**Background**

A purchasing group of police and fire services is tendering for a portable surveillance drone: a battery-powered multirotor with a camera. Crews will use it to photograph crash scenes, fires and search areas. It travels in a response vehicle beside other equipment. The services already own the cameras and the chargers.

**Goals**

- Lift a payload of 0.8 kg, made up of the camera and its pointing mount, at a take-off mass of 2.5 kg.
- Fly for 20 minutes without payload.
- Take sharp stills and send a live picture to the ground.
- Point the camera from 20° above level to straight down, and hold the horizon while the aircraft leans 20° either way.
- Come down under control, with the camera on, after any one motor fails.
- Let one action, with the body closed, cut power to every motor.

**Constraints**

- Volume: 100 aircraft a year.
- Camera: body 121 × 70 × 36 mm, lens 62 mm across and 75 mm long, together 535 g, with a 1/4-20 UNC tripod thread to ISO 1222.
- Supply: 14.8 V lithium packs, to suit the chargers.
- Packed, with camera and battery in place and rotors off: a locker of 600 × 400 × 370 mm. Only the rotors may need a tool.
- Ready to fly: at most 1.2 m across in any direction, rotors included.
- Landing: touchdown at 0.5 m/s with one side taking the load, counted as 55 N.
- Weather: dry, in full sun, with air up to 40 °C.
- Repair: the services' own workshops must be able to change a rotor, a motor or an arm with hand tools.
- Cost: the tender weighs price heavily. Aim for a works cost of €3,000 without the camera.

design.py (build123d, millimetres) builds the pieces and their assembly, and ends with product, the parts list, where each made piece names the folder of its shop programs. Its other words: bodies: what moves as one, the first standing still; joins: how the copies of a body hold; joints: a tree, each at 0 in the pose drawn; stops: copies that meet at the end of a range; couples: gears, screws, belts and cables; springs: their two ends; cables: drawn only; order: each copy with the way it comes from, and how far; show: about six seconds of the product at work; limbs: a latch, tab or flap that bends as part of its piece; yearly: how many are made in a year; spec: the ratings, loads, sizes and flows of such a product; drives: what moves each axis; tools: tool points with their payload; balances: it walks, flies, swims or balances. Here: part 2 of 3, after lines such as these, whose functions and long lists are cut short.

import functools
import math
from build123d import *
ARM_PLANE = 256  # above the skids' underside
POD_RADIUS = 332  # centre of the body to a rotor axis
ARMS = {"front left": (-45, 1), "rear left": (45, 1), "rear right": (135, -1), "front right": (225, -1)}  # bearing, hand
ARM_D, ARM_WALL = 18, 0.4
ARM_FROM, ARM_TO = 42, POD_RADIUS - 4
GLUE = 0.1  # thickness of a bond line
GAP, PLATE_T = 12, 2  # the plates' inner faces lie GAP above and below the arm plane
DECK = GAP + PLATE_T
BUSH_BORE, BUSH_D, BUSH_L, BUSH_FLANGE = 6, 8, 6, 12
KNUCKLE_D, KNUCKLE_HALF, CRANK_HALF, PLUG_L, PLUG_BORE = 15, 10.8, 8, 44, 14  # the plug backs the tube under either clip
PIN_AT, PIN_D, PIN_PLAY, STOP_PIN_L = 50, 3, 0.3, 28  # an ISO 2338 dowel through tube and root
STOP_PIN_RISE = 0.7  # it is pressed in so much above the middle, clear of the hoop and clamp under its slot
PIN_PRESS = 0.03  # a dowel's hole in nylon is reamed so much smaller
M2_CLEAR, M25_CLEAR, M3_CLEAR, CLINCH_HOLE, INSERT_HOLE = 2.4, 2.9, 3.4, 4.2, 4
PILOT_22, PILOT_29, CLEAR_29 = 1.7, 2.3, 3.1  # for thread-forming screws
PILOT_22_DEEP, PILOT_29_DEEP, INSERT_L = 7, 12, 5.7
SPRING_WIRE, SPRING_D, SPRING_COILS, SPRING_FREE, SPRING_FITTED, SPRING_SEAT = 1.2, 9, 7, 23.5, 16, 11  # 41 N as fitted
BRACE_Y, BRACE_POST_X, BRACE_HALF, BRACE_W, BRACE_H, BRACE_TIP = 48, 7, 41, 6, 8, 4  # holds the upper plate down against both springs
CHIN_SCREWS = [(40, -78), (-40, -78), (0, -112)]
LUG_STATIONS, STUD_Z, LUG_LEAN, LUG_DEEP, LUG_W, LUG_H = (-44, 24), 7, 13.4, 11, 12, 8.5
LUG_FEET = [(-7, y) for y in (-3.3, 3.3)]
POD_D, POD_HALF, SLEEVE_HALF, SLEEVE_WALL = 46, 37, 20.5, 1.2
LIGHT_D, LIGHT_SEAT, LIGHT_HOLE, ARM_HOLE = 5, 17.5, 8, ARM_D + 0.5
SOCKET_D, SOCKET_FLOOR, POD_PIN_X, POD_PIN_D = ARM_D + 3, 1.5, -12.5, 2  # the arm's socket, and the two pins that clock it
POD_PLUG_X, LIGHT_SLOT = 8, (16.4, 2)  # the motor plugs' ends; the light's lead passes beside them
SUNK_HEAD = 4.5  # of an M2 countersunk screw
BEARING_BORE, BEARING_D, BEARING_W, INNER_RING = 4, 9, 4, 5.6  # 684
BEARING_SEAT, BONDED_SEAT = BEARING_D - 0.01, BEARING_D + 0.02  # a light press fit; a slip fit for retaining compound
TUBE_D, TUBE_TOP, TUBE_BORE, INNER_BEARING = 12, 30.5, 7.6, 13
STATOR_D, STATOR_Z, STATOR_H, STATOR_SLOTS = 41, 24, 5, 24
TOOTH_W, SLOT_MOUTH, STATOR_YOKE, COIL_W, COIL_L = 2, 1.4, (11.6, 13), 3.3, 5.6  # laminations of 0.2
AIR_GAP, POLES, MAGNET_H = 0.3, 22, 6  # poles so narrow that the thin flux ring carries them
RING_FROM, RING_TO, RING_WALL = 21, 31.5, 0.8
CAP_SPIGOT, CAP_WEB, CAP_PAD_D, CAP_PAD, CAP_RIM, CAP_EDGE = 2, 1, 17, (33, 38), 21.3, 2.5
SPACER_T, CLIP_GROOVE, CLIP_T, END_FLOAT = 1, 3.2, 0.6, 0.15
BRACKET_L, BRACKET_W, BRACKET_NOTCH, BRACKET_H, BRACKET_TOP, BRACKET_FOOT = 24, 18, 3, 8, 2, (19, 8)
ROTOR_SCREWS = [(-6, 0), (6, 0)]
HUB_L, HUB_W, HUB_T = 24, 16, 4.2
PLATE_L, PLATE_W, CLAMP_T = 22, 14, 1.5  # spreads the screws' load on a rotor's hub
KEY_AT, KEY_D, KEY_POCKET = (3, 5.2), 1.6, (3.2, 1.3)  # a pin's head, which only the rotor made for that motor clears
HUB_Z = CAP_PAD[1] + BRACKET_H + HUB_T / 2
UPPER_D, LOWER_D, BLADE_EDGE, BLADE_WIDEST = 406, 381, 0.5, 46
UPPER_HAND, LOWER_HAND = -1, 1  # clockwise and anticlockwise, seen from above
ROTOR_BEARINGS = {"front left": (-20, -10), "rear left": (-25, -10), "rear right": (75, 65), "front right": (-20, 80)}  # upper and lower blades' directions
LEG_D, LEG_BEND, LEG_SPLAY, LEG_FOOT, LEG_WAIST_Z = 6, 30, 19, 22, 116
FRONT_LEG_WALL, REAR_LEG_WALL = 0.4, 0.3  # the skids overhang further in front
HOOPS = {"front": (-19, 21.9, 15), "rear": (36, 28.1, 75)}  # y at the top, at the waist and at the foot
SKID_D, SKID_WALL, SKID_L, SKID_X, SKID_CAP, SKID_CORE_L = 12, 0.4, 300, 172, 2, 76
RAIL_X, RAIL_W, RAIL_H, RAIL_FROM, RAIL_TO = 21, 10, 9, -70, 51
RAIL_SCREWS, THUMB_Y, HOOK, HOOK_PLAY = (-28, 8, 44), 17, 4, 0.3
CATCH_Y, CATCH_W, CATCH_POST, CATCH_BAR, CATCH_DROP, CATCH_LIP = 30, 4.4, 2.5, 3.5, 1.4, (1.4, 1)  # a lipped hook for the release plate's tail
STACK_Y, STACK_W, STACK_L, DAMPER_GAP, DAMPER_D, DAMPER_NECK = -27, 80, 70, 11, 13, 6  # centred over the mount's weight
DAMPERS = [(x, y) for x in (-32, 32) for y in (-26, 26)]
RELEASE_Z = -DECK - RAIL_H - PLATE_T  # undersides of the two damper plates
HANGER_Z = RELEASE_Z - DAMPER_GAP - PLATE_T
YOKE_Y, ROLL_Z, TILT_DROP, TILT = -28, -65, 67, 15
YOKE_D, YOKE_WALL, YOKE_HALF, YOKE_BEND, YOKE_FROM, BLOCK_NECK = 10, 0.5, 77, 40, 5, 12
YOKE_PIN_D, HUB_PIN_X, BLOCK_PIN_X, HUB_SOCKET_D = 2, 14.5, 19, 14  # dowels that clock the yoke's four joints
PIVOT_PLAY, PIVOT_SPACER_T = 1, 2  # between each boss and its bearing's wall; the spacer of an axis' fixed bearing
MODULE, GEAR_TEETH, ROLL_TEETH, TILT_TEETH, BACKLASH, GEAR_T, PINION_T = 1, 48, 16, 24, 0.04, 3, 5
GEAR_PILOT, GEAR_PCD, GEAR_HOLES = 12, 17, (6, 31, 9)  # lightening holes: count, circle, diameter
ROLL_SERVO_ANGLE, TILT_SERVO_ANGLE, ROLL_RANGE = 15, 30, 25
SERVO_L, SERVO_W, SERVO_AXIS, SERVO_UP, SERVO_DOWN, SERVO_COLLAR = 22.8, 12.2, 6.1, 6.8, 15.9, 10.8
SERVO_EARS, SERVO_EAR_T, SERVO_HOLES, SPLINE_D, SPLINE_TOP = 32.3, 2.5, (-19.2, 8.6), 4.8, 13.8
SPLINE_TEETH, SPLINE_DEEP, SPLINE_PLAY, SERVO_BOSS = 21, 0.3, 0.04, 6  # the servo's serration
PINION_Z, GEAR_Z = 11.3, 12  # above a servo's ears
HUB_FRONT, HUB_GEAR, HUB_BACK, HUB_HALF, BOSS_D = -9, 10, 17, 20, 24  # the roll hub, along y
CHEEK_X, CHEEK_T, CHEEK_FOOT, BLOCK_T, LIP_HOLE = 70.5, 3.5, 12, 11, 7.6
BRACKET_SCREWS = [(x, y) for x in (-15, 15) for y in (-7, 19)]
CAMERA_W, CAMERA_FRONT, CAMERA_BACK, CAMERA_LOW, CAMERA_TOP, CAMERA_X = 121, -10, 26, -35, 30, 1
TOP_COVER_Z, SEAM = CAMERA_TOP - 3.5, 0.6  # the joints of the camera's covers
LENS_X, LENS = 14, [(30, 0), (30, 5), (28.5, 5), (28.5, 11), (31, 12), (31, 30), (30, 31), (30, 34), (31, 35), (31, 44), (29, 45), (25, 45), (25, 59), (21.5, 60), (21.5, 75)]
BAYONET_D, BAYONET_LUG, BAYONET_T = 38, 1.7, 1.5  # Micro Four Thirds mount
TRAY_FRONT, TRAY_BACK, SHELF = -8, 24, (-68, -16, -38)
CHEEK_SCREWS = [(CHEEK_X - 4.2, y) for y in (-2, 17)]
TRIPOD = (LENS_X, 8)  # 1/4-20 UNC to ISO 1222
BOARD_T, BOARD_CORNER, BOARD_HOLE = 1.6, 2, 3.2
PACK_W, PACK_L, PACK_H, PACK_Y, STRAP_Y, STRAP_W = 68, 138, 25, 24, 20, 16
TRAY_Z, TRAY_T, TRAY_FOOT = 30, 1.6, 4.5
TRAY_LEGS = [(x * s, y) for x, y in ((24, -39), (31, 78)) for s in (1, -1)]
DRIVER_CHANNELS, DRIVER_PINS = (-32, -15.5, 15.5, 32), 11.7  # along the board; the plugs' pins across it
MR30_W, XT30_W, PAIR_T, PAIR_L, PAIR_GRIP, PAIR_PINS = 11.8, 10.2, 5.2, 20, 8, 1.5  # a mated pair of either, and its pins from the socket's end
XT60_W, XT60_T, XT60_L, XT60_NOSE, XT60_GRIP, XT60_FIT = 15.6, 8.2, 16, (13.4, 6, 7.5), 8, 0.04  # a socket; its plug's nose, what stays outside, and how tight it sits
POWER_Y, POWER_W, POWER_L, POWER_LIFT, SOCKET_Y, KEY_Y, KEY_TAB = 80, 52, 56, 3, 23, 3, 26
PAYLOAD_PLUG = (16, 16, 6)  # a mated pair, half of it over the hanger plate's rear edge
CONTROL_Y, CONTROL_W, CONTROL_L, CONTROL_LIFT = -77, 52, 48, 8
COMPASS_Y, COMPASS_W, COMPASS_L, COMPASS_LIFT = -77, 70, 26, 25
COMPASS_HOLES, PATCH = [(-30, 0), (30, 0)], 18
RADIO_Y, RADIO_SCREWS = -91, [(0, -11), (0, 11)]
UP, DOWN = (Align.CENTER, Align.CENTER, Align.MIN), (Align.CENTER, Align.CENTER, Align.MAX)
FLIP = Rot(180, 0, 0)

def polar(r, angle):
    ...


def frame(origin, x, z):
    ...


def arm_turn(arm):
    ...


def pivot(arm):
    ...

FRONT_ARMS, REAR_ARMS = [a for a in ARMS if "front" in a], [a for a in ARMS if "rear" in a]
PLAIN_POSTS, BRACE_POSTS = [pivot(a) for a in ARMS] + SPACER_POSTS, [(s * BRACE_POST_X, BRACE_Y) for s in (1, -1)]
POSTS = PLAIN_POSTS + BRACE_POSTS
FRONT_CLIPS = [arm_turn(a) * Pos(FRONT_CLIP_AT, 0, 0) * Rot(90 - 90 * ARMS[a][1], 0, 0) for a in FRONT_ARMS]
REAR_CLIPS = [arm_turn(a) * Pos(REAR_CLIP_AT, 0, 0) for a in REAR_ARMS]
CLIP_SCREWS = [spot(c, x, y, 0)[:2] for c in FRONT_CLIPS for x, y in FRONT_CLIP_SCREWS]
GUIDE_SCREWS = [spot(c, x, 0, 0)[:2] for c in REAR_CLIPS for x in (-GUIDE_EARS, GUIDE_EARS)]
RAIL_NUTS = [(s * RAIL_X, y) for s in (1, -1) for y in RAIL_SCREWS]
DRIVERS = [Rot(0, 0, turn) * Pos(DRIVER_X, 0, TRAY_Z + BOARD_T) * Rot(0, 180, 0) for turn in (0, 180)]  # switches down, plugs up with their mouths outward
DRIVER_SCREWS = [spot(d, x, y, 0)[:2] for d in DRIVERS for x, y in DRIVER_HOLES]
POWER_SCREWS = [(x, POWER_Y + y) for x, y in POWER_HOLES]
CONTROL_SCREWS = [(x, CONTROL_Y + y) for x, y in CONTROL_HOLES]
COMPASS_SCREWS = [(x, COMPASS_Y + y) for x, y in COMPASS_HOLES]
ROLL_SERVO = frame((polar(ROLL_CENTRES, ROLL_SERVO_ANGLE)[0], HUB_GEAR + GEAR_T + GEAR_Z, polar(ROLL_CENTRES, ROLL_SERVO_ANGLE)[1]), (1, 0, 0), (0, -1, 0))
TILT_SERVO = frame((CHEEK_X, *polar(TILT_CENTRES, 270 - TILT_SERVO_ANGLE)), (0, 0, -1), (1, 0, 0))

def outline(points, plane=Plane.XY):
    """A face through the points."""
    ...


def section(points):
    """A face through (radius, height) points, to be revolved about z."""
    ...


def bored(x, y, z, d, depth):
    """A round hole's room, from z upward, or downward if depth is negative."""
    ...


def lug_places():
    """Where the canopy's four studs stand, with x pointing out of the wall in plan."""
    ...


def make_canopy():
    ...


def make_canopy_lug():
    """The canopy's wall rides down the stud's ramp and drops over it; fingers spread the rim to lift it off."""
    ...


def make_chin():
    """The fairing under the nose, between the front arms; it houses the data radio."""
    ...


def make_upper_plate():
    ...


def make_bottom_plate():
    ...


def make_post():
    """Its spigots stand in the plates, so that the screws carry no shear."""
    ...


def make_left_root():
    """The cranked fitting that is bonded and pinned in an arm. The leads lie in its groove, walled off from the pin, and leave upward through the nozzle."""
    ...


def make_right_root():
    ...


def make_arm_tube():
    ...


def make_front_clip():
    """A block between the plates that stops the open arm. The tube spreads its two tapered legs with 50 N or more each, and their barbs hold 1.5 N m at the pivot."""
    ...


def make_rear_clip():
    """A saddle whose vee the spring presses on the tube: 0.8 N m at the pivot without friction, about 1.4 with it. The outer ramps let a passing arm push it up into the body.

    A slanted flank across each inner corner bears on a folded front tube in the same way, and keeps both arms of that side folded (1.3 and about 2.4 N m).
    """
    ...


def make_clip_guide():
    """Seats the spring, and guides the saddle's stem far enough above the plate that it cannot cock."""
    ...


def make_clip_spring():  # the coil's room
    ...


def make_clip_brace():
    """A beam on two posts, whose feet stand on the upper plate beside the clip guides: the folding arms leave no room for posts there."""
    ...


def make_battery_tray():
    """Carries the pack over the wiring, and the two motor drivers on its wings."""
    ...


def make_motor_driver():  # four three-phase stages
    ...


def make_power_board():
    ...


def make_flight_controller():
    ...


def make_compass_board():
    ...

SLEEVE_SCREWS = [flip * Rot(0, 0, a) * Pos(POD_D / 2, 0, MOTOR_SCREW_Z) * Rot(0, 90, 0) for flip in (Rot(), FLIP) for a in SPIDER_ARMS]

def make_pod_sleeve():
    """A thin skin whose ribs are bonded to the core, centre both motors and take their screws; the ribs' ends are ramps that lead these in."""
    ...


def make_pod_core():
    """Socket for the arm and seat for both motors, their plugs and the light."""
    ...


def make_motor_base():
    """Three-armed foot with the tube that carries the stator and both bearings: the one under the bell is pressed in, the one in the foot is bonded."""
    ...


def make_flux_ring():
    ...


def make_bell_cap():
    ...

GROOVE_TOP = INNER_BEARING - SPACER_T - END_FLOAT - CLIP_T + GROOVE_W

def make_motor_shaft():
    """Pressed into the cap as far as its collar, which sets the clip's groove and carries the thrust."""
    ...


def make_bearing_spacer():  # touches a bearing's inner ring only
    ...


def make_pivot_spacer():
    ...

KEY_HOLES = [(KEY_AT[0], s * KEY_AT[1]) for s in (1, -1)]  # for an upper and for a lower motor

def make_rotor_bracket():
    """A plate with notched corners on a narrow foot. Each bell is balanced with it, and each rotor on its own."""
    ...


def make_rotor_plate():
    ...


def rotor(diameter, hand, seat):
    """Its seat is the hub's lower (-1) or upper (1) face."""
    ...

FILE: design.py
def make_upper_rotor():
    return rotor(UPPER_D, UPPER_HAND, -1)


def make_lower_rotor():
    return rotor(LOWER_D, LOWER_HAND, 1)


# ================================================================ landing gear
HOOP_Z = ARM_PLANE - DECK - LEG_D / 2
LEG_DEPTH = 3.6  # a leg ends this far beyond its skid's axis


def leg_point(z, y, side=1):
    return Vector(side * (SKID_X - (z - SKID_D / 2) * math.tan(math.radians(LEG_SPLAY))), y, z)


def hoop_corners(which):
    top, waist, foot = HOOPS[which]
    rows = [(SKID_D / 2 - LEG_DEPTH * math.cos(math.radians(LEG_SPLAY)), foot), (LEG_FOOT, foot), (LEG_WAIST_Z, waist), (HOOP_Z, top)]
    return [leg_point(z, y) for z, y in rows] + [leg_point(z, y, -1) for z, y in reversed(rows)]


def bent_tube(corners, d, wall, radius):
    """A tube along straights between the corners, with one radius in all bends."""
    edges, last = [], corners[0]
    for a, b, c in zip(corners, corners[1:], corners[2:]):
        u, v = (b - a).normalized(), (c - b).normalized()
        cut = radius * math.tan(math.radians(u.get_angle(v) / 2))
        edges += [Edge.make_line(last, b - u * cut), Edge.make_tangent_arc(b - u * cut, u, b + v * cut)]
        last = b + v * cut
    with BuildPart() as tube:
        with BuildSketch(Plane(corners[0], z_dir=corners[1] - corners[0])):
            Circle(d / 2)
            Circle(d / 2 - wall, mode=Mode.SUBTRACT)
        sweep(path=Wire(edges + [Edge.make_line(last, corners[-1])]))
    return tube.part


def make_front_hoop():
    return bent_tube(hoop_corners("front"), LEG_D, FRONT_LEG_WALL, LEG_BEND)


def make_rear_hoop():
    return bent_tube(hoop_corners("rear"), LEG_D, REAR_LEG_WALL, LEG_BEND)


FEET = [HOOPS[which][2] for which in HOOPS]
SKID_TUBE_L = SKID_L - 2 * SKID_CAP


def make_skid():
    with BuildPart() as skid:
        with BuildSketch(Plane.XZ):
            Circle(SKID_D / 2)
            Circle(SKID_D / 2 - SKID_WALL, mode=Mode.SUBTRACT)
        extrude(amount=SKID_TUBE_L / 2, both=True)
        with Locations(*[(0, y) for y in FEET]):
            Cylinder(LEG_D / 2 + GLUE, SKID_D, align=UP, mode=Mode.SUBTRACT)
    return skid.part


def make_skid_core():  # the legs' sockets, inside the skid
    with BuildPart() as core:
        with Locations((0, sum(FEET) / 2)):
            Cylinder(SKID_D / 2 - SKID_WALL - GLUE, SKID_CORE_L, rotation=(90, 0, 0))
        chamfer(core.edges().filter_by(GeomType.CIRCLE), 0.6)
        with Locations((0, sum(FEET) / 2)):
            Box(5, FEET[1] - FEET[0] - 16, SKID_D, mode=Mode.SUBTRACT)
        with Locations(*[(0, y, -LEG_DEPTH) for y in FEET]):
            Cylinder(LEG_D / 2 + GLUE, SKID_D, align=UP, mode=Mode.SUBTRACT)
    return core.part


RELEASE_FRONT, RELEASE_BAR = STACK_Y - STACK_L / 2 - HOOK, CATCH_Y + CATCH_POST + HOOK_PLAY
CATCH_END = RELEASE_BAR + CATCH_BAR + HOOK_PLAY + CATCH_LIP[0]
RELEASE_SLIDE = CATCH_END + HOOK_PLAY + 0.1 - RELEASE_BAR


def make_leg_clamp():
    """A saddle that holds both hoops, bedded in epoxy, under the bottom plate. A thumb screw holds the camera mount; without it the mount hangs in both hooks, behind the rear one's lip."""
    ledge, lip = -RAIL_H - PLATE_T - CATCH_DROP, CATCH_END - CATCH_LIP[0]
    with BuildPart() as rail:
        extrude(outline([(RAIL_FROM, 0), (RAIL_TO, 0), (RAIL_TO, -RAIL_H), (RELEASE_FRONT - HOOK_PLAY, -RAIL_H), (RELEASE_FRONT - HOOK_PLAY, -RAIL_H - PLATE_T - HOOK_PLAY),
                         (RELEASE_FRONT + HOOK - 0.8, -RAIL_H - PLATE_T - HOOK_PLAY), (RELEASE_FRONT + HOOK, -RAIL_H - PLATE_T - 1), (RELEASE_FRONT + HOOK, -RAIL_H - PLATE_T - 2.6),
                         (RAIL_FROM, -RAIL_H - PLATE_T - 2.6)], Plane.YZ), RAIL_W / 2, both=True)
        extrude(outline([(CATCH_Y, -RAIL_H), (CATCH_Y + CATCH_POST, -RAIL_H), (CATCH_Y + CATCH_POST, ledge), (lip, ledge), (lip, ledge + CATCH_LIP[1]),
                         (CATCH_END, ledge + CATCH_LIP[1]), (CATCH_END, ledge - 2), (CATCH_Y, ledge - 2)], Plane.YZ), CATCH_W / 2, both=True)
        with BuildSketch(Plane.YZ):
            with Locations(*[(hoop[0], 0) for hoop in HOOPS.values()]):
                SlotOverall(2 * LEG_D + GLUE, LEG_D + GLUE, rotation=90)
            with Locations(*[(y, -RAIL_H / 2) for y in (-57, -41, -5.5)]):
                SlotOverall(14, 4.5)
        extrude(amount=RAIL_W, both=True, mode=Mode.SUBTRACT)
        with Locations(*[Pos(0, y, -RAIL_H) * FLIP for y in RAIL_SCREWS]):
            CounterBoreHole(M3_CLEAR / 2, 3.2, RAIL_H - 4, RAIL_H)
        with Locations((0, THUMB_Y, -RAIL_H)):
            Cylinder(INSERT_HOLE / 2, 6, align=UP, mode=Mode.SUBTRACT)
    return rail.part


# ================================================================ camera mount
def make_release_plate():
    with BuildPart() as plate:
        with BuildSketch() as plan:
            RectangleRounded(STACK_W, STACK_L, 8)
            with Locations((0, RELEASE_FRONT - STACK_Y)):
                RectangleRounded(2 * RAIL_X + 12, RELEASE_BAR + CATCH_BAR - RELEASE_FRONT, 2, align=(Align.CENTER, Align.MIN))
            fillet(plan.vertices().filter_by(lambda v: abs(abs(v.X) - RAIL_X - 6) < 0.01 and abs(abs(v.Y) - STACK_L / 2) < 0.01), 1.6)
            RectangleRounded(36, 56, 6, mode=Mode.SUBTRACT)
            with Locations((0, STACK_L / 2 + 1)):
                RectangleRounded(29, STACK_L, 6, align=(Align.CENTER, Align.MIN), mode=Mode.SUBTRACT)
            with Locations(*[(x, RELEASE_BAR - STACK_Y) for x in (-RAIL_X, RAIL_X)]):
                RectangleRounded(CATCH_W + 2, RELEASE_BAR + RELEASE_SLIDE + HOOK_PLAY + 0.1 - CATCH_Y, 1.6, align=(Align.CENTER, Align.MAX), mode=Mode.SUBTRACT)
        extrude(amount=PLATE_T)
        with Locations(*DAMPERS):
            Hole(DAMPER_NECK / 2)
        with Locations(*[(x, THUMB_Y - STACK_Y) for x in (-RAIL_X, RAIL_X)]):
            Hole(M3_CLEAR / 2)
    return plate.part


def make_hanger_plate():
    with BuildPart() as plate:
        with BuildSketch():
            RectangleRounded(STACK_W, STACK_L, 8)
            with Locations((28, 0), (-28, 0)):
                RectangleRounded(12, 34, 5, mode=Mode.SUBTRACT)
            with Locations((0, -4)):
                RectangleRounded(20, 30, 5, mode=Mode.SUBTRACT)
        extrude(amount=PLATE_T)
        with Locations(*DAMPERS):
            Hole(DAMPER_NECK / 2)
        with Locations(*[(x, y + YOKE_Y - STACK_Y) for x, y in BRACKET_SCREWS]):
            Hole(M2_CLEAR / 2)
    return plate.part


def servo_bosses():
    return [bored(x, 0, 0, 5, -SERVO_BOSS) for x in SERVO_HOLES]


def servo_room():
    """Pilot holes and a notch for a servo whose ears lie on z = 0; it slides in from -y with its lead."""
    window = Solid.make_box(SERVO_L + 0.6, 2 * SERVO_W, SERVO_BOSS, Plane((SERVO_AXIS - SERVO_L - 0.3, 0.25 - 1.5 * SERVO_W, -SERVO_BOSS)))
    return [window, *[bored(x, 0, 0, PILOT_22, -SERVO_BOSS) for x in SERVO_HOLES]]


def bearing_room(wall):
    """Seat for a 684 bearing that is bonded in from outside, against a lip on the wall's inner face at z = 0."""
    r, lip = BONDED_SEAT / 2, LIP_HOLE / 2
    return Solid.revolve(section([(0, 0), (lip, 0), (lip, SPACER_T), (r, SPACER_T), (r, wall - 0.3), (r + 0.3, wall), (0, wall)]), 360, Axis.Z)


ROLL_BEARINGS = [frame((0, HUB_FRONT, 0), (1, 0, 0), (0, -1, 0)), frame((0, HUB_BACK, 0), (1, 0, 0), (0, 1, 0))]  # z points outward
SERVO_WALL, BLOCK_WALL = 4.5, BLOCK_T + 1.5
ROLL_WALLS = [6, ROLL_SERVO.position.Y + SERVO_WALL - HUB_BACK]


def make_roll_bracket():
    """The fork in which the yoke rolls, with the roll servo's wall."""
    top, wall = HANGER_Z - ROLL_Z, ROLL_SERVO.position.Y
    with BuildPart() as bracket:
        with BuildSketch(Plane.XZ.offset(-HUB_FRONT)):
            Circle(7.5)
            Polygon((-7.2, 2), (7.2, 2), (12, top), (-12, top), align=None)
        extrude(amount=ROLL_WALLS[0])
        with BuildSketch(Plane.XZ.offset(-wall)):
            Circle(7.5)
            Polygon((-7.2, 2), (0, -1), (44, -0.5), (44, 17), (41, top - 6.8), (30, top - 6.8), (23, top), (-19, top), (-19, top - 5), align=None)
        extrude(amount=-SERVO_WALL)
        with BuildSketch(Plane.XZ.offset(-wall)):
            Circle(7.5)
        extrude(amount=wall - HUB_BACK)
        with BuildSketch(Plane.XY.offset(top)):
            with Locations((0, (wall + HUB_FRONT - 6) / 2)):
                Rectangle(38, wall - HUB_FRONT + 6)
            with Locations((0, (wall + HUB_FRONT) / 2)):
                RectangleRounded(23, wall - HUB_FRONT - 6, 3, mode=Mode.SUBTRACT)
        extrude(amount=-3)
        with Locations(*[(x, y, top) for x, y in BRACKET_SCREWS]):
            Cylinder(3, PILOT_22_DEEP + 1, align=DOWN)
            Cylinder(PILOT_22 / 2, PILOT_22_DEEP + 1, align=DOWN, mode=Mode.SUBTRACT)
        add([ROLL_SERVO * boss for boss in servo_bosses()])
        add([place * bearing_room(wall) for place, wall in zip(ROLL_BEARINGS, ROLL_WALLS)], mode=Mode.SUBTRACT)
        add([ROLL_SERVO * room for room in servo_room()], mode=Mode.SUBTRACT)
    return bracket.part


ROLL_GEAR = frame((0, HUB_GEAR, 0), (0, 0, 1), (0, 1, 0))
GEAR_SCREWS, GEAR_SCREW_DEPTH = [polar(GEAR_PCD / 2, 45 + 90 * k) for k in range(4)], 7.2
ACROSS = Rot(90, 0, 0)  # the yoke's dowels all lie along y
HUB_PINS, BLOCK_PIN = [Pos(s * HUB_PIN_X, 0, 0) * ACROSS for s in (1, -1)], Pos(BLOCK_PIN_X, 0, BLOCK_T / 2) * ACROSS
TUBE_PINS = [HUB_PINS[0], Pos(YOKE_HALF, 0, BLOCK_PIN_X - TILT_DROP) * ACROSS]


def make_roll_hub():
    front, back, socket = HUB_FRONT + PIVOT_PLAY, HUB_BACK - PIVOT_PLAY, HUB_SOCKET_D / 2
    with BuildPart() as hub:
        revolve(outline([(INSERT_HOLE / 2, front), (7.5, front), (7.5, -1), (BOSS_D / 2, 2), (BOSS_D / 2, HUB_GEAR),
                         (GEAR_PILOT / 2 - GLUE, HUB_GEAR), (GEAR_PILOT / 2 - GLUE, back - 0.5), (GEAR_PILOT / 2 - 0.6, back), (INSERT_HOLE / 2, back)]), Axis.Y)
        with Locations(Rot(0, 90, 0), Rot(0, -90, 0)):
            add(Solid.revolve(section([(0, 3), (socket, 3), (socket, HUB_HALF - 0.6), (socket - 0.6, HUB_HALF), (0, HUB_HALF)]), 360, Axis.Z))
        with Locations(Rot(0, 90, 0), Rot(0, -90, 0)):
            r = YOKE_D / 2 + GLUE
            add(Solid.revolve(section([(0, YOKE_FROM), (r, YOKE_FROM), (r, HUB_HALF - 0.4), (r + 0.4, HUB_HALF), (0, HUB_HALF)]), 360, Axis.Z), mode=Mode.SUBTRACT)
        add([ROLL_GEAR * bored(x, y, 0, PILOT_22, -GEAR_SCREW_DEPTH) for x, y in GEAR_SCREWS], mode=Mode.SUBTRACT)
        with Locations(*HUB_PINS):
            Cylinder((YOKE_PIN_D - PIN_PRESS) / 2, HUB_SOCKET_D, mode=Mode.SUBTRACT)
    return hub.part


def yoke_corners():
    return [Vector(YOKE_FROM, 0, 0), Vector(YOKE_HALF, 0, 0), Vector(YOKE_HALF, 0, BLOCK_NECK - TILT_DROP)]


def make_yoke_tube():
    with BuildPart() as tube:
        add(bent_tube(yoke_corners(), YOKE_D, YOKE_WALL, YOKE_BEND))
        with Locations(*TUBE_PINS):
            Cylinder(YOKE_PIN_D / 2, 2 * YOKE_D, mode=Mode.SUBTRACT)
    return tube.part


def make_pivot_block():
    """Ends the yoke and carries a tilt bearing; z runs outward along the tilt axis, x up the tube."""
    plug = YOKE_D / 2 - YOKE_WALL - GLUE
    with BuildPart() as block:
        with BuildSketch():
            Circle(BOSS_D / 2 - 0.5)
            Rectangle(BLOCK_NECK, YOKE_D + 1, align=(Align.MIN, Align.CENTER))
        extrude(amount=BLOCK_T)
        Cylinder(GEAR_PILOT / 2 - GLUE, BLOCK_WALL, align=UP)
        with Locations(Pos(BLOCK_NECK, 0, BLOCK_T / 2) * Rot(0, 90, 0)):
            Cylinder(plug, 13, align=UP)
        chamfer(block.faces().sort_by(Axis.X)[-1].edges(), 0.6)
        add(bearing_room(BLOCK_WALL), mode=Mode.SUBTRACT)
        with Locations(*[(x, y, BLOCK_T) for x, y in GEAR_SCREWS]):
            Cylinder(PILOT_22 / 2, GEAR_SCREW_DEPTH, align=DOWN, mode=Mode.SUBTRACT)
        with Locations(BLOCK_PIN):
            Cylinder((YOKE_PIN_D - PIN_PRESS) / 2, YOKE_D, mode=Mode.SUBTRACT)
    return block.part


def teeth_outline(teeth):
    """Involute teeth of 20 degrees, one of them on +x."""
    pitch = MODULE * teeth / 2
    base, root, tip = pitch * math.cos(math.radians(20)), pitch - 1.25 * MODULE, pitch + MODULE
    involute = lambda r: math.degrees(math.tan(a := math.acos(min(base / r, 1))) - a)
    half = lambda r: 90 / teeth - math.degrees(BACKLASH / 2 / pitch) + involute(pitch) - involute(r)
    edges = []
    for k in range(teeth):
        at = lambda r, s, more=0: Vector(*polar(r, 360 * (k + more) / teeth + s * half(r)))
        edges += [Edge.make_three_point_arc(at(root, -1), at(pitch, -1), at(tip, -1)), Edge.make_three_point_arc(at(tip, -1), at(tip, 0), at(tip, 1)),
                  Edge.make_three_point_arc(at(tip, 1), at(pitch, 1), at(root, 1)), Edge.make_line(at(root, 1), at(root, -1, 1))]
    return Face(Wire(edges))


def make_gear():
    with BuildPart() as gear:
        extrude(teeth_outline(GEAR_TEETH), GEAR_T, dir=(0, 0, 1))
        Hole(GEAR_PILOT / 2)
        with Locations(*GEAR_SCREWS):
            Hole(M2_CLEAR / 2)
        with PolarLocations(GEAR_HOLES[1] / 2, GEAR_HOLES[0], 30):
            Hole(GEAR_HOLES[2] / 2)
    return gear.part


def serration(play=0):
    """Corners of a servo's splined output, or with play of its socket."""
    return [polar(SPLINE_D / 2 + play - SPLINE_DEEP * (k % 2), 180 * k / SPLINE_TEETH) for k in range(2 * SPLINE_TEETH)]


def pinion(teeth):
    with BuildPart() as wheel:
        extrude(teeth_outline(teeth), PINION_T, dir=(0, 0, 1))
        extrude(outline(serration(SPLINE_PLAY)), SPLINE_TOP - PINION_Z, dir=(0, 0, 1), mode=Mode.SUBTRACT)  # slides on the servo's 21-tooth spline
        Hole(M2_CLEAR / 2)
    return wheel.part


def make_roll_pinion():
    return pinion(ROLL_TEETH)


def make_tilt_pinion():
    return pinion(TILT_TEETH)


def cheek_body(servo):
    """One side of the cradle, drawn on the +x side; it may also carry the tilt servo."""
    face = Plane.YZ.offset(CHEEK_X)
    with BuildPart() as cheek:
        with BuildSketch(face):
            Circle(7)
            Polygon((-7, 0), (TRAY_FRONT + 1, CAMERA_LOW), (TRAY_BACK - 2, CAMERA_LOW), (TRAY_BACK - 2, CAMERA_LOW + 9), (6.3, 3), align=None)
            if servo:
                y, z = TILT_SERVO.position.Y, TILT_SERVO.position.Z
                Polygon((y - 9.5, z - 12.5), (TRAY_FRONT - 0.3, z - 12.5), (TRAY_FRONT - 0.3, CAMERA_LOW + 1), (0, CAMERA_LOW + 1), (-3, 0), (y - 3, z + 24), (y - 9.5, z + 18), align=None)
            with Locations((5, -18)):
                Circle(5, mode=Mode.SUBTRACT)
        extrude(amount=-CHEEK_T)
        with Locations(*[(x, y, CAMERA_LOW) for x, y in CHEEK_SCREWS]):
            Box(8, 7, CHEEK_FOOT, align=UP)
            Cylinder(PILOT_29 / 2, PILOT_29_DEEP, align=UP, mode=Mode.SUBTRACT)
        with Locations(face.location):
            Cylinder(4.5, 7.2, align=DOWN)
            Cylinder(INSERT_HOLE / 2, 16, mode=Mode.SUBTRACT)
        if servo:
            add([TILT_SERVO * boss for boss in servo_bosses()])
            with Locations(TILT_SERVO * Pos(12.5, 9.7, 0)):
                Box(16, 9.7, SERVO_BOSS, align=(Align.MAX,) * 3)  # backs the notch
            add([TILT_SERVO * room for room in servo_room()], mode=Mode.SUBTRACT)
    return cheek.part


def make_servo_cheek():
    return cheek_body(servo=True)


def make_plain_cheek():
    with BuildPart() as cheek:
        add(mirror(cheek_body(servo=False), Plane.YZ, mode=Mode.PRIVATE))
    return cheek.part


def make_camera_tray():
    with BuildPart() as tray:
        with BuildSketch() as plan:
            Polygon((CHEEK_X, TRAY_FRONT), (CHEEK_X, TRAY_BACK), (-CHEEK_X, TRAY_BACK), (-CHEEK_X, SHELF[2]), (SHELF[1], SHELF[2]), (SHELF[1], TRAY_FRONT), align=None)
            fillet(plan.vertices(), 2.5)
            with Locations(TRIPOD):
                SlotOverall(18, 6.6, mode=Mode.SUBTRACT)  # the camera slides for balance
            with Locations((-38, TRIPOD[1])):
                SlotOverall(34, 12, mode=Mode.SUBTRACT)
        extrude(amount=PLATE_T)
        with Locations(*[(s * x, y) for x, y in CHEEK_SCREWS for s in (1, -1)]):
            Hole(CLEAR_29 / 2)
    return tray.part


# ================================================================ bought parts
def ring(bore, d, height):
    with BuildPart() as part:
        Cylinder(d / 2, height, align=UP)
        Hole(bore / 2)
    return part.part


def make_button_screw(d, length):
    head, high, key = {2.5: (4.7, 1.4, 1.5), 3: (5.7, 1.65, 2)}[d]
    with BuildPart() as screw:
        revolve(section([(0, -length), (d / 2 - 0.3, -length), (d / 2, 0.3 - length), (d / 2, 0), (head / 2, 0), (head / 2, 0.15 * high), (0.44 * head, 0.5 * high), (0.24 * head, high), (0, high)]))
        with BuildSketch(Plane.XY.offset(high)):
            RegularPolygon(key / 2, 6, major_radius=False)
        extrude(amount=-0.6 * high, mode=Mode.SUBTRACT)
    return screw.part


def make_pan_screw(d, length, point=True):
    head, high = {2: (4, 1.6), 2.2: (4.2, 1.83), 2.9: (5.5, 2.41)}[d]
    tip = [(0.1 * d, -length), (d / 2, 0.8 * d - length)] if point else [(d / 2 - 0.25, -length), (d / 2, 0.25 - length)]
    with BuildPart() as screw:
        revolve(section([(0, -length), *tip, (d / 2, 0), (head / 2, 0), (head / 2, 0.5 * high), (0.33 * head, high), (0, high)]))
        with Locations(Pos(0, 0, high), Pos(0, 0, high) * Rot(0, 0, 90)):
            Box(0.5 * head, 0.12 * head, high, mode=Mode.SUBTRACT)
    return screw.part


def make_shoulder_screw(length):
    top = length + 3
    with BuildPart() as screw:
        revolve(section([(0, -7), (1.2, -7), (1.5, -6.7), (1.5, -1.5), (1.1, -1.5), (1.1, 0), (2, 0), (2, length), (3.5, length), (3.5, top - 0.3), (3.2, top), (0, top)]))
        with BuildSketch(Plane.XY.offset(top)):
            RegularPolygon(1, 6, major_radius=False)
        extrude(amount=-1.5, mode=Mode.SUBTRACT)
    return screw.part


def make_thumb_screw():
    with BuildPart() as screw:
        Cylinder(6, 2.5, align=UP)
        with PolarLocations(6, 24):
            Box(0.6, 0.6, 6, rotation=(0, 0, 45), mode=Mode.SUBTRACT)
        Cylinder(1.5, 6, align=DOWN)
    return screw.part


def make_camera_screw():
    with BuildPart() as screw:
        Cylinder(7, 2.5, align=UP)
        chamfer(screw.edges().group_by(Axis.Z)[-1], 0.6)
        with Locations((0, 0, 2.5)):
            Box(14, 1.5, 2.4, mode=Mode.SUBTRACT)
        Cylinder(6.35 / 2, 6.5, align=DOWN)
    return screw.part


def make_sunk_screw():
    with BuildPart() as screw:
        revolve(section([(0, -6), (0.8, -6), (1, -5.8), (1, -1.24), (SUNK_HEAD / 2 - 0.01, 0), (0, 0)]))
        with BuildSketch():
            RegularPolygon(0.65, 6, major_radius=False)
        extrude(amount=-0.8, mode=Mode.SUBTRACT)
    return screw.part


def make_dowel(d, length):
    with BuildPart() as pin:
        Cylinder(d / 2, length, align=UP)
        chamfer(pin.edges().filter_by(GeomType.CIRCLE), d / 10)
    return pin.part


def make_grooved_pin(d, length):
    """With a round head; the ridges beside its grooves are driven flat."""
    head, high = 1.75 * d, 0.6 * d
    with BuildPart() as pin:
        with BuildSketch(Plane.XZ):
            with BuildLine():
                Polyline((0, high), (0, -length), (0.38 * d, -length), (d / 2, 0.3 * d - length), (d / 2, 0), (head / 2, 0))
                TangentArc((0, high), (head / 2, 0), tangent=(1, 0))
            make_face()
        revolve()
        with PolarLocations(d / 2, 3, 30):
            Box(d / 5, d / 5, length, rotation=(0, 0, 45), align=DOWN, mode=Mode.SUBTRACT)
    return pin.part


def make_clinch_nut():
    with BuildPart() as nut:
        revolve(section([(1.5, -0.9), (2.1, -0.9), (2.1, 0), (3.15, 0), (3.15, 1.5), (1.5, 1.5)]))
    return nut.part


def make_insert(length):
    with BuildPart() as insert:
        Cylinder(2, length, align=DOWN)
        Hole(1.5)
    return insert.part

def make_bush():
    with BuildPart() as bush:
        revolve(section([(BUSH_BORE / 2, 1 - BUSH_L), (BUSH_D / 2 - 0.3, 1 - BUSH_L), (BUSH_D / 2, 1.5 - BUSH_L), (BUSH_D / 2, 0), (BUSH_FLANGE / 2, 0), (BUSH_FLANGE / 2, 1),
                         (BUSH_BORE / 2 + 0.3, 1), (BUSH_BORE / 2, 0.7)]))
    return bush.part


def make_inner_ring():
    return ring(BEARING_BORE, INNER_RING, BEARING_W)


def make_outer_ring():
    """With its balls and shields."""
    r, low, land = BEARING_D / 2, INNER_RING / 2 + 0.05, BEARING_D / 2 - 0.8
    with BuildPart() as outer:
        revolve(section([(low, 0.3), (land, 0.3), (land, 0), (r, 0), (r, BEARING_W), (land, BEARING_W), (land, BEARING_W - 0.3), (low, BEARING_W - 0.3)]))
    return outer.part


def make_shaft_clip():
    with BuildPart() as clip:
        Cylinder(3.5, CLIP_T, align=UP)
        Hole(CLIP_GROOVE / 2)
        extrude(outline([(0, -1.35), (2, -1.35), (4, -2.2), (4, 2.2), (2, 1.35), (0, 1.35)]), CLIP_T, dir=(0, 0, 1), mode=Mode.SUBTRACT)
    return clip.part


def make_stator():
    """Twenty-four wound teeth on a laminated, spoked hub."""
    r, (inside, outside) = STATOR_D / 2, STATOR_YOKE
    with BuildPart() as stator:
        with BuildSketch():
            Circle(r)
            Circle(r - 1.3, mode=Mode.SUBTRACT)
            with PolarLocations(r, STATOR_SLOTS, 180 / STATOR_SLOTS):
                Rectangle(4, SLOT_MOUTH, mode=Mode.SUBTRACT)
            with PolarLocations(r - 4.5, STATOR_SLOTS):
                Rectangle(8, TOOTH_W)
            Circle(outside)
            Circle(inside, mode=Mode.SUBTRACT)
            Circle(7)
            with PolarLocations(9.3, STATOR_SLOTS // 4):
                Rectangle(5.6, 1.6)
            Circle(TUBE_D / 2 + 0.02, mode=Mode.SUBTRACT)
        extrude(amount=STATOR_H)
        with BuildPart(mode=Mode.PRIVATE) as coil:
            with BuildSketch(Plane.YZ.offset(outside + 0.3)):
                with Locations((0, STATOR_H / 2)):
                    RectangleRounded(COIL_W, STATOR_H + 4, 1.2)
            extrude(amount=COIL_L)
        with PolarLocations(0, STATOR_SLOTS):
            add(coil.part)
    return stator.part


def make_magnet_ring():
    inside = STATOR_D / 2 + AIR_GAP
    with BuildPart() as magnets:
        add(ring(2 * inside, POD_D - 2 * RING_WALL - 0.04, MAGNET_H))
        with PolarLocations(inside, POLES):
            Box(1.8, 2, 2 * MAGNET_H + 2, mode=Mode.SUBTRACT)
    return magnets.part


def make_light():
    with BuildPart() as led:
        Cylinder(LIGHT_D / 2, 8.6, align=UP)
        fillet(led.edges().group_by(Axis.Z)[-1], 2.4)
        Cylinder(2.9, 1, align=UP)
        Box(3, 0.5, 4, align=DOWN)
    return led.part


def make_skid_cap():
    with BuildPart() as cap:
        Cylinder(SKID_D / 2, SKID_CAP, align=UP)
        fillet(cap.edges().group_by(Axis.Z)[-1], 1.2)
        Cylinder(SKID_D / 2 - SKID_WALL, 7, align=DOWN)
        chamfer(cap.edges().group_by(Axis.Z)[0], 0.6)
    return cap.part


def make_tie(length, width):
    """A cable tie closed round a room of that size."""
    with BuildPart() as tie:
        with BuildSketch():
            RectangleRounded(length + 1.8, width + 1.8, width / 2 + 0.85)
            with Locations((0, width / 2 + 1.7)):
                Rectangle(4, 2.6)
            RectangleRounded(length, width, width / 2 - 0.05, mode=Mode.SUBTRACT)
        extrude(amount=1.25, both=True)
    return tie.part


def make_isolator():
    """A hollow ball with a neck and a lip at each end, which button into the plates."""
    neck, low = DAMPER_NECK / 2, DAMPER_GAP / 2
    half = [(neck - 1, low + PLATE_T + 1.5), (neck + 0.3, low + PLATE_T + 1.5), (neck + 1.2, low + PLATE_T), (neck, low + PLATE_T), (neck, low), (neck + 1.5, low), (DAMPER_D / 2 - 0.6, low - 2.2), (DAMPER_D / 2, 1)]
    inside = [(DAMPER_D / 2 - 1.6, 1), (neck - 1, low - 1.2)]
    with BuildPart() as isolator:
        revolve(section(inside + half + [(r, -z) for r, z in reversed(inside + half)]))
    return isolator.part


def make_servo_case():
    middle = SERVO_AXIS - SERVO_L / 2
    with BuildPart() as case:
        with BuildSketch(Plane.XY.offset(-SERVO_DOWN)):
            with Locations((middle, 0)):
                RectangleRounded(SERVO_L, SERVO_W, 0.6)
        extrude(amount=SERVO_DOWN + SERVO_UP)
        with BuildSketch():
            with Locations((middle, 0)):
                RectangleRounded(SERVO_EARS, SERVO_W, 1)
            with Locations(*[(x, 0) for x in SERVO_HOLES]):
                SlotOverall(2.9, 2.3, mode=Mode.SUBTRACT)
        extrude(amount=SERVO_EAR_T)
        Cylinder(5.8, SERVO_COLLAR, align=UP)
        with Locations((-6.6, 0)):
            Cylinder(2.8, SERVO_COLLAR, align=UP)
        with Locations((0, 0, SERVO_COLLAR)):
            Hole(SPLINE_D / 2 + 0.05, 2)
    return case.part


def make_servo_output():
    with BuildPart() as output:
        with Locations((0, 0, SERVO_COLLAR)):
            Cylinder(SPLINE_D / 2, 2, align=DOWN)
        extrude(outline(serration(), Plane.XY.offset(SERVO_COLLAR)), SPLINE_TOP - SERVO_COLLAR, dir=(0, 0, 1))
        with Locations((0, 0, SPLINE_TOP)):
            Hole(1, 4.5)  # M2
    return output.part


def bayonet_lugs(inside, outside, z, bearing):
    lug = Solid.revolve(section([(inside, z), (outside, z), (outside, z - BAYONET_T), (inside, z - BAYONET_T)]), 50, Axis.Z)
    return [Rot(0, 0, bearing + 120 * k) * lug for k in range(3)]


LENS_SEAT = Pos(LENS_X, CAMERA_FRONT, 0) * Rot(90, 0, 0)


def make_camera():
    throat = BAYONET_D / 2 + BAYONET_LUG + 0.1
    middle, deep = (CAMERA_FRONT + CAMERA_BACK) / 2, CAMERA_BACK - CAMERA_FRONT
    with BuildPart() as camera:
        with BuildSketch(Plane.XY.offset(CAMERA_LOW)):
            with Locations((CAMERA_X, middle)):
                RectangleRounded(CAMERA_W, deep, 6)
        extrude(amount=CAMERA_TOP - CAMERA_LOW)
        chamfer(camera.faces().sort_by(Axis.Z)[-1].edges(), 1.5)
        with BuildSketch(Plane.XY.offset(TOP_COVER_Z)):
            with Locations((CAMERA_X, middle)):
                Rectangle(CAMERA_W, deep)
                RectangleRounded(CAMERA_W - 2 * SEAM, deep - 2 * SEAM, 6 - SEAM, mode=Mode.SUBTRACT)
        extrude(amount=SEAM, mode=Mode.SUBTRACT)
        with Locations(*[(CAMERA_X + s * (CAMERA_W / 2 - 5.5), CAMERA_FRONT, CAMERA_LOW) for s in (1, -1)]):
            Box(SEAM, 2 * SEAM, TOP_COVER_Z - CAMERA_LOW, align=UP, mode=Mode.SUBTRACT)
        with Locations((-38, CAMERA_FRONT, -3)):
            Box(30, 4, 40)  # grip
        with Locations((-8, CAMERA_BACK, -6)):
            Box(74, 1, 50, mode=Mode.SUBTRACT)  # screen
        with BuildSketch(Plane.XY.offset(CAMERA_TOP)):
            with Locations((LENS_X, middle - 2)):
                RectangleRounded(30, 28, 3)
        extrude(amount=5, taper=20)
        with Locations((LENS_X, middle + 2, CAMERA_TOP + 5)):
            Box(18, 20, 3, mode=Mode.SUBTRACT)  # flash shoe
        for x, y, d, high in ((-36, 2, 10, 3), (-22, 2, 7, 1.5), (-50, 4, 5, 1.5), (45, 10, 18, 2)):  # shutter, switches, mode dial
            with Locations((x, y, CAMERA_TOP)):
                Cylinder(d / 2, high, align=UP)
        with Locations(*[Pos(x, CAMERA_FRONT, z) * Rot(90, 0, 0) for x, z in ((51, 1), (-20, 22))]):
            Cylinder(2.8, 1.5, align=UP)  # lens release, lamp
        with Locations(*[(CAMERA_X + s * CAMERA_W / 2, middle + 4, 20) for s in (1, -1)]):
            Box(4, 3, 6)  # strap eyes
        with Locations((*TRIPOD, CAMERA_LOW)):
            Cylinder(6.35 / 2, 5.5, align=UP, mode=Mode.SUBTRACT)
        add(LENS_SEAT * bored(0, 0, 0, 2 * throat, -8), mode=Mode.SUBTRACT)
        add([LENS_SEAT * lug for lug in bayonet_lugs(BAYONET_D / 2 + 0.05, throat + 1, 0, 5)])
    return camera.part


def make_lens():
    front = LENS[-1][1]
    with BuildPart() as lens:
        revolve(section([(0, 0), *LENS, (19.5, front), (18.5, front - 3), (13, front - 4), (9, front - 2.6), (0, front - 1.6)]))
        with Locations((0, 0, 21)), PolarLocations(31.2, 40):
            Box(1.2, 1.2, 14, mode=Mode.SUBTRACT)  # zoom ring
        Cylinder(BAYONET_D / 2, 2 * BAYONET_T + 1, align=DOWN)
        add(bayonet_lugs(BAYONET_D / 2 - 1, BAYONET_D / 2 + BAYONET_LUG, -BAYONET_T, 5))
    return lens.part


def make_video_transmitter():
    with BuildPart() as box:
        Box(50, 24, 8, align=UP)
        fillet(box.edges().filter_by(Axis.Z), 2)
        chamfer(box.faces().sort_by(Axis.Z)[-1].edges(), 1)
    return box.part


def make_battery():
    with BuildPart() as pack:
        Box(PACK_W, PACK_L, PACK_H, align=UP)
        fillet(pack.edges().filter_by(Axis.Y), 3)
    return pack.part


def xt60_section(width, thick):
    """Two corners are cut off, so that it mates one way only."""
    with BuildSketch() as keyed:
        Rectangle(width, thick)
        chamfer(keyed.vertices().group_by(Axis.X)[0], thick / 4)
    return keyed.sketch


def make_xt60_socket():
    with BuildPart() as socket:
        extrude(xt60_section(XT60_W, XT60_T), XT60_L)
        extrude(Pos(0, 0, XT60_L) * xt60_section(*[size - XT60_FIT for size in XT60_NOSE[:2]]), -XT60_NOSE[2] - 0.2, mode=Mode.SUBTRACT)
    return socket.part


def make_xt60_plug(tab=0):
    """Its shoulder is at z = 0. The arming key has a shorting link inside, and a tab to pull it by."""
    with BuildPart() as plug:
        extrude(xt60_section(XT60_W, XT60_T), XT60_GRIP)
        extrude(xt60_section(*XT60_NOSE[:2]), -XT60_NOSE[2])
        if tab:
            with BuildSketch(Plane.XZ):
                with Locations((0, XT60_GRIP + tab - XT60_W / 2)):
                    Circle(XT60_W / 2)
                    Rectangle(XT60_W - 4, tab - XT60_W / 2, align=(Align.CENTER, Align.MAX))
                    Circle(XT60_W / 2 - 3, mode=Mode.SUBTRACT)
            extrude(amount=1.5, both=True)
    return plug.part


def make_strap():
    high = PACK_H + TRAY_T
    with BuildPart() as strap:
        with BuildSketch(Plane.XZ):
            RectangleRounded(PACK_W + 1.6, high + 1.6, 1.2)
            Rectangle(PACK_W, high, mode=Mode.SUBTRACT)
        extrude(amount=STRAP_W / 2, both=True)
    return strap.part


def make_plug(width):
    """A keyed socket with its plug in it; the plug's wires leave toward -x."""
    with BuildPart() as plug:
        with Locations((PAIR_PINS, 0, 0)):
            Box(PAIR_L - PAIR_GRIP, width, PAIR_T, align=(Align.MAX, Align.CENTER, Align.MAX))
        chamfer(plug.edges().filter_by(Axis.X).group_by(Axis.Z)[0].sort_by(Axis.Y)[0], 0.8)
        with Locations((PAIR_PINS + PAIR_GRIP - PAIR_L, 0, -0.4)):
            Box(PAIR_GRIP, width - 1, PAIR_T - 0.8, align=(Align.MAX, Align.CENTER, Align.MAX))
    return plug.part


def make_soft_standoff():
    with BuildPart() as standoff:
        Cylinder(3.5, CONTROL_LIFT, align=UP)
        Cylinder(1.5, 4, align=DOWN)
        with Locations((0, 0, CONTROL_LIFT)):
            Hole(1.5, 5)
    return standoff.part


def make_patch_antenna():
    with BuildPart() as patch:
        Box(PATCH, PATCH, 4, align=UP)
        chamfer(patch.edges().filter_by(Axis.Z), 1.5)
    return patch.part


def make_data_radio():
    with BuildPart() as radio:
        Box(24, 30, 8, align=DOWN)
        fillet(radio.edges().filter_by(Axis.Z), 2)
        with Locations(*RADIO_SCREWS):
            Hole(1.5, 5)
    return radio.part


def make_payload_plug():
    """A keyed socket with its plug in it; the plug's lead leaves toward +y."""
    width, length, high = PAYLOAD_PLUG
    with BuildPart() as plug:
        Box(width, length / 2, high, align=(Align.CENTER, Align.MAX, Align.MIN))
        with Locations((0, 0, 0.5)):
            Box(width - 1, length / 2, high - 1, align=(Align.CENTER, Align.MIN, Align.MIN))
    return plug.part


# ================================================================ the aircraft
BODY = Pos(0, 0, ARM_PLANE)
ARM_PLACES = [BODY * arm_turn(a) for a in ARMS]
PODS = [place * Pos(POD_RADIUS, 0, 0) for place in ARM_PLACES]
MOTORS = [pod * flip for pod in PODS for flip in (Rot(), FLIP)]  # upper, lower; z points to the rotor
SPUN = [pod * Rot(0, 0, bearing - ARMS[a][0]) for a, pod in zip(ARMS, PODS) for bearing in ROTOR_BEARINGS[a]]
BELLS = [place * (FLIP if k % 2 else Rot()) for k, place in enumerate(SPUN)]
SKIDS = [Pos(s * SKID_X, 0, SKID_D / 2) * Rot(0, -s * LEG_SPLAY, 0) for s in (1, -1)]
STACK = BODY * Pos(0, STACK_Y, 0)
YOKE = BODY * Pos(0, YOKE_Y, ROLL_Z)
TILT_AXIS = YOKE * Pos(0, 0, -TILT_DROP)
CRADLE = TILT_AXIS * Rot(TILT, 0, 0)
BLOCKS = [TILT_AXIS * frame((s * (CHEEK_X + PIVOT_PLAY), 0, 0), (0, 0, 1), (s, 0, 0)) for s in (1, -1)]
PIVOTS = [YOKE * place for place in ROLL_BEARINGS] + BLOCKS  # the inner face of a bearing's wall; z points outward
FIXED_PIVOTS, FLOATING_PIVOTS = PIVOTS[1:3], PIVOTS[::3]  # the bearing beside each gear locates its axis; the other slides on a longer shoulder
GEARS = [YOKE * ROLL_GEAR, BLOCKS[0] * Pos(0, 0, BLOCK_T)]
SERVOS = [YOKE * ROLL_SERVO, CRADLE * TILT_SERVO]
PINIONS = [place * Pos(0, 0, PINION_Z) * Rot(0, 0, angle + 180 / teeth) for place, angle, teeth in zip(SERVOS, (ROLL_SERVO_ANGLE, TILT_SERVO_ANGLE), (ROLL_TEETH, TILT_TEETH))]
SAFETY_TIE = (25.6, STACK_W / 2 - DAMPERS[-1][0] - 0.4)  # through an isolator and round both plates' edges
SAFETY_TIES = [STACK * Pos(x, y, RELEASE_Z - DAMPER_GAP / 2) * Rot(0, 0, 0 if x > 0 else 180) * frame((SAFETY_TIE[1] / 2 + 0.45, 0, 0), (0, 0, 1), (0, 1, 0)) for x, y in DAMPERS]
YOKE_TIES = [YOKE * Rot(0, 0, turn) * Pos(YOKE_HALF - YOKE_BEND, 0, -YOKE_BEND) * Rot(0, -a, 0) * frame((YOKE_BEND, front, 0), (0, -1, 0), (0, 0, 1))
             for turn, front in ((0, -1), (180, 1)) for a in (25, 60)]
LUGS = [BODY * place for place in lug_places()]
PACK_SOCKET = BODY * Pos(0, POWER_Y + SOCKET_Y, DECK + POWER_LIFT + BOARD_T)
KEY_SOCKET = BODY * Pos(0, POWER_Y + KEY_Y, DECK + POWER_LIFT) * FLIP
PAYLOAD = STACK * Pos(0, STACK_L / 2, HANGER_Z + PLATE_T)


def above(points, z):
    return [BODY * Pos(x, y, z) for x, y in points]


def below(points, z):
    return [place * FLIP for place in above(points, z)]


if __name__ == "__main__":
    post, bush, insert, long_insert, clinch, spacer = make_post(), make_bush(), make_insert(4), make_insert(INSERT_L), make_clinch_nut(), make_bearing_spacer()
    m3x5, m3x6, m3x8, m3x16 = (make_button_screw(3, length) for length in (5, 6, 8, 16))
    sleeve_screw, rotor_screw, root_pin, stop_pin = make_sunk_screw(), make_button_screw(2.5, 20), make_dowel(PIN_D, ARM_D), make_dowel(PIN_D, STOP_PIN_L)
    pod_pin, key_pin, hub_pin, block_pin = make_grooved_pin(POD_PIN_D, 4), make_grooved_pin(KEY_D, 3), make_dowel(YOKE_PIN_D, HUB_SOCKET_D), make_dowel(YOKE_PIN_D, YOKE_D)
    shoulder, long_shoulder, pivot_spacer, rotor_plate, socket = make_shoulder_screw(6), make_shoulder_screw(8), make_pivot_spacer(), make_rotor_plate(), make_xt60_socket()
    small, longer, large, pinion_screw = make_pan_screw(2.2, 8), make_pan_screw(2.2, 9.5), make_pan_screw(2.9, 13), make_pan_screw(2, 6, point=False)
    left_root, right_root, tube, sleeve, core, light = make_left_root(), make_right_root(), make_arm_tube(), make_pod_sleeve(), make_pod_core(), make_light()
    front_clip, rear_clip, guide, spring, lug = make_front_clip(), make_rear_clip(), make_clip_guide(), make_clip_spring(), make_canopy_lug()
    base, stator, magnets, flux, cap, shaft = make_motor_base(), make_stator(), make_magnet_ring(), make_flux_ring(), make_bell_cap(), make_motor_shaft()
    inner, outer, clip, bracket, upper, lower = make_inner_ring(), make_outer_ring(), make_shaft_clip(), make_rotor_bracket(), make_upper_rotor(), make_lower_rotor()
    skid, skid_core, skid_cap, clamp, leg_tie, yoke_tie = make_skid(), make_skid_core(), make_skid_cap(), make_leg_clamp(), make_tie(2 * LEG_D + 1.2, LEG_D + 0.1), make_tie(12.2, 10.1)
    isolator, yoke_tube, block, gear, safety_tie, thumb = make_isolator(), make_yoke_tube(), make_pivot_block(), make_gear(), make_tie(*SAFETY_TIE), make_thumb_screw()
    case, output, driver, standoff = make_servo_case(), make_servo_output(), make_motor_driver(), make_soft_standoff()
    motor_plug, supply_plug, short_spacer, long_spacer = make_plug(MR30_W), make_plug(XT30_W), ring(3.2, 6, POWER_LIFT), ring(3, 6, COMPASS_LIFT)
    lights = [pod * Pos(LIGHT_SEAT - 1, 0, 0) * Rot(0, 90, 0) for pod in PODS]
    bearings = [m * Pos(0, 0, z) for m in MOTORS for z in (INNER_BEARING, TUBE_TOP - BEARING_W)]
    assembly = Compound(children=[
        BODY * Pos(0, 0, GAP) * make_upper_plate(),  # Upper plate
        BODY * Pos(0, 0, -DECK) * make_bottom_plate(),  # Bottom plate
        *[place * post for place in above(POSTS, 0)],  # Post
        *[place * m3x8 for place in above(PLAIN_POSTS, DECK) + below(POSTS, -DECK)],  # Post screw
        BODY * Pos(0, BRACE_Y, DECK) * make_clip_brace(),  # Clip brace
        *[place * m3x16 for place in above(BRACE_POSTS, DECK + BRACE_H)],  # Brace screw
        BODY * Pos(0, 0, GAP) * make_canopy(),  # Canopy
        *[place * lug for place in LUGS],  # Canopy lug
        *[place * Pos(x, y, -STUD_Z) * FLIP * small for place in LUGS for x, y in LUG_FEET],  # Lug screw
        BODY * Pos(0, 0, GAP) * make_chin(),  # Chin
        *[place * small for place in above(CHIN_SCREWS, DECK)],  # Chin screw
        *[BODY * place * front_clip for place in FRONT_CLIPS],  # Front clip
        *[place * large for place in above(CLIP_SCREWS, DECK) + below(CLIP_SCREWS, -DECK)],  # Clip screw
        *[BODY * place * rear_clip for place in REAR_CLIPS],  # Rear clip
        *[BODY * place * Pos(0, 0, SPRING_SEAT) * spring for place in REAR_CLIPS],  # Clip spring
        *[BODY * place * Pos(0, 0, DECK) * guide for place in REAR_CLIPS],  # Clip guide
        *[place * small for place in below(GUIDE_SCREWS, GAP)],  # Guide screw
        *[place * left_root for place in ARM_PLACES[:2]],  # Left root
        *[place * right_root for place in ARM_PLACES[2:]],  # Right root
        *[BODY * Pos(*pivot(a)) * flip * Pos(0, 0, KNUCKLE_HALF) * bush for a in ARMS for flip in (Rot(), FLIP)],  # Pivot bush
        *[place * Pos(ARM_FROM, 0, 0) * tube for place in ARM_PLACES],  # Arm tube
        *[BODY * arm_turn(a) * Pos(PIN_AT, 0, -ARM_D / 2) * root_pin for a in FRONT_ARMS],  # Root pin
        *[BODY * arm_turn(a) * Pos(PIN_AT, 0, STOP_PIN_RISE - STOP_PIN_L / 2) * stop_pin for a in REAR_ARMS],  # Stop pin
        *[place * core for place in PODS],  # Pod core
        *[place * sleeve for place in PODS],  # Pod sleeve
        *[place * Pos(POD_PIN_X, 0, SOCKET_D / 2) * pod_pin for place in MOTORS],  # Pod pin
        *[place * Pos(POD_PLUG_X - PAIR_L + PAIR_PINS, 0, PAIR_T + GLUE) * Rot(0, 0, 180) * motor_plug for place in MOTORS],  # Pod plug
        lights[0] * light,  # Red light
        *[place * light for place in lights[1:3]],  # White light
        lights[3] * light,  # Green light
        *[place * base for place in MOTORS],  # Motor base
        *[pod * place * sleeve_screw for pod in PODS for place in SLEEVE_SCREWS],  # Motor screw
        *[place * Pos(0, 0, STATOR_Z) * stator for place in MOTORS],  # Stator
        *[place * outer for place in bearings],  # Motor bearing outer
        *[place * inner for place in bearings],  # Motor bearing inner
        *[place * cap for place in BELLS],  # Bell cap
        *[place * Pos(0, 0, RING_FROM) * flux for place in BELLS],  # Flux ring
        *[place * Pos(0, 0, STATOR_Z + (STATOR_H - MAGNET_H) / 2) * magnets for place in BELLS],  # Magnet ring
        *[place * shaft for place in BELLS],  # Motor shaft
        *[place * Pos(0, 0, INNER_BEARING - SPACER_T) * spacer for place in BELLS],  # Bearing spacer
        *[place * Pos(0, 0, GROOVE_TOP - CLIP_T) * clip for place in BELLS],  # Shaft clip
        *[place * Pos(0, 0, CAP_PAD[1]) * bracket for place in BELLS],  # Rotor bracket
        *[place * Pos(*KEY_HOLES[k % 2], CAP_PAD[1] + BRACKET_H) * key_pin for k, place in enumerate(BELLS)],  # Key pin
        *[place * Pos(0, 0, HUB_Z) * upper for place in SPUN[::2]],  # Upper rotor
        *[place * Pos(0, 0, -HUB_Z) * lower for place in SPUN[1::2]],  # Lower rotor
        *[place * Pos(0, 0, HUB_Z + HUB_T / 2) * rotor_plate for place in BELLS],  # Rotor plate
        *[place * Pos(x, y, HUB_Z + HUB_T / 2 + CLAMP_T) * rotor_screw for place in BELLS for x, y in ROTOR_SCREWS],  # Rotor screw
        Pos() * make_front_hoop(),  # Front hoop
        Pos() * make_rear_hoop(),  # Rear hoop
        *[Pos(leg_point(LEG_WAIST_Z, (HOOPS["front"][1] + HOOPS["rear"][1]) / 2, s)) * Rot(0, -s * LEG_SPLAY, 0) * Rot(0, 0, s * 90) * leg_tie for s in (1, -1)],  # Leg tie
        *[place * skid for place in SKIDS],  # Skid
        *[place * skid_core for place in SKIDS],  # Skid core
        *[place * Rot(a, 0, 0) * Pos(0, 0, SKID_TUBE_L / 2) * skid_cap for place in SKIDS for a in (90, -90)],  # Skid cap
        *[place * clamp for place in above([(RAIL_X, 0), (-RAIL_X, 0)], -DECK)],  # Leg clamp
        *[place * clinch for place in above(RAIL_NUTS, -GAP)],  # Clamp nut
        *[place * m3x8 for place in below(RAIL_NUTS, -DECK - 4)],  # Clamp screw
        *[place * insert for place in below([(RAIL_X, THUMB_Y), (-RAIL_X, THUMB_Y)], -DECK - RAIL_H)],  # Clamp insert
        *[place * thumb for place in below([(RAIL_X, THUMB_Y), (-RAIL_X, THUMB_Y)], RELEASE_Z)],  # Thumb screw
        BODY * make_battery_tray(),  # Battery tray
        *[place * m3x8 for place in above(TRAY_LEGS, DECK + TRAY_FOOT)],  # Tray screw
        BODY * Pos(0, PACK_Y, TRAY_Z + TRAY_T) * make_battery(),  # Battery
        BODY * Pos(0, STRAP_Y, TRAY_Z + (TRAY_T + PACK_H) / 2) * make_strap(),  # Battery strap
        *[BODY * place * driver for place in DRIVERS],  # Motor driver
        *[place * small for place in above(DRIVER_SCREWS, TRAY_Z + BOARD_T)],  # Driver screw
        *[BODY * place * Pos(DRIVER_PINS, y, 0) * motor_plug for place in DRIVERS for y in DRIVER_CHANNELS],  # Motor plug
        *[BODY * place * Pos(DRIVER_PINS, 0, 0) * supply_plug for place in DRIVERS],  # Supply plug
        BODY * Pos(0, POWER_Y, DECK + POWER_LIFT) * make_power_board(),  # Power board
        PACK_SOCKET * socket,  # Battery socket
        PACK_SOCKET * Pos(0, 0, XT60_L) * make_xt60_plug(),  # Battery plug
        KEY_SOCKET * socket,  # Key socket
        KEY_SOCKET * Pos(0, 0, XT60_L) * make_xt60_plug(KEY_TAB),  # Arming key
        *[place * short_spacer for place in above(POWER_SCREWS, DECK)],  # Board spacer
        *[place * m3x8 for place in above(POWER_SCREWS, DECK + POWER_LIFT + BOARD_T)],  # Power board screw
        *[place * clinch for place in below(POWER_SCREWS + CONTROL_SCREWS + TRAY_LEGS, GAP)],  # Board nut
        *[place * standoff for place in above(CONTROL_SCREWS, DECK)],  # Soft standoff
        BODY * Pos(0, CONTROL_Y, DECK + CONTROL_LIFT) * make_flight_controller(),  # Flight controller
        *[place * m3x5 for place in above(CONTROL_SCREWS, DECK + CONTROL_LIFT + BOARD_T)],  # Controller screw
        *[place * long_spacer for place in above(COMPASS_SCREWS, DECK)],  # Compass post
        BODY * Pos(0, COMPASS_Y, DECK + COMPASS_LIFT) * make_compass_board(),  # Compass board
        BODY * Pos(0, COMPASS_Y, DECK + COMPASS_LIFT + BOARD_T) * make_patch_antenna(),  # Patch antenna
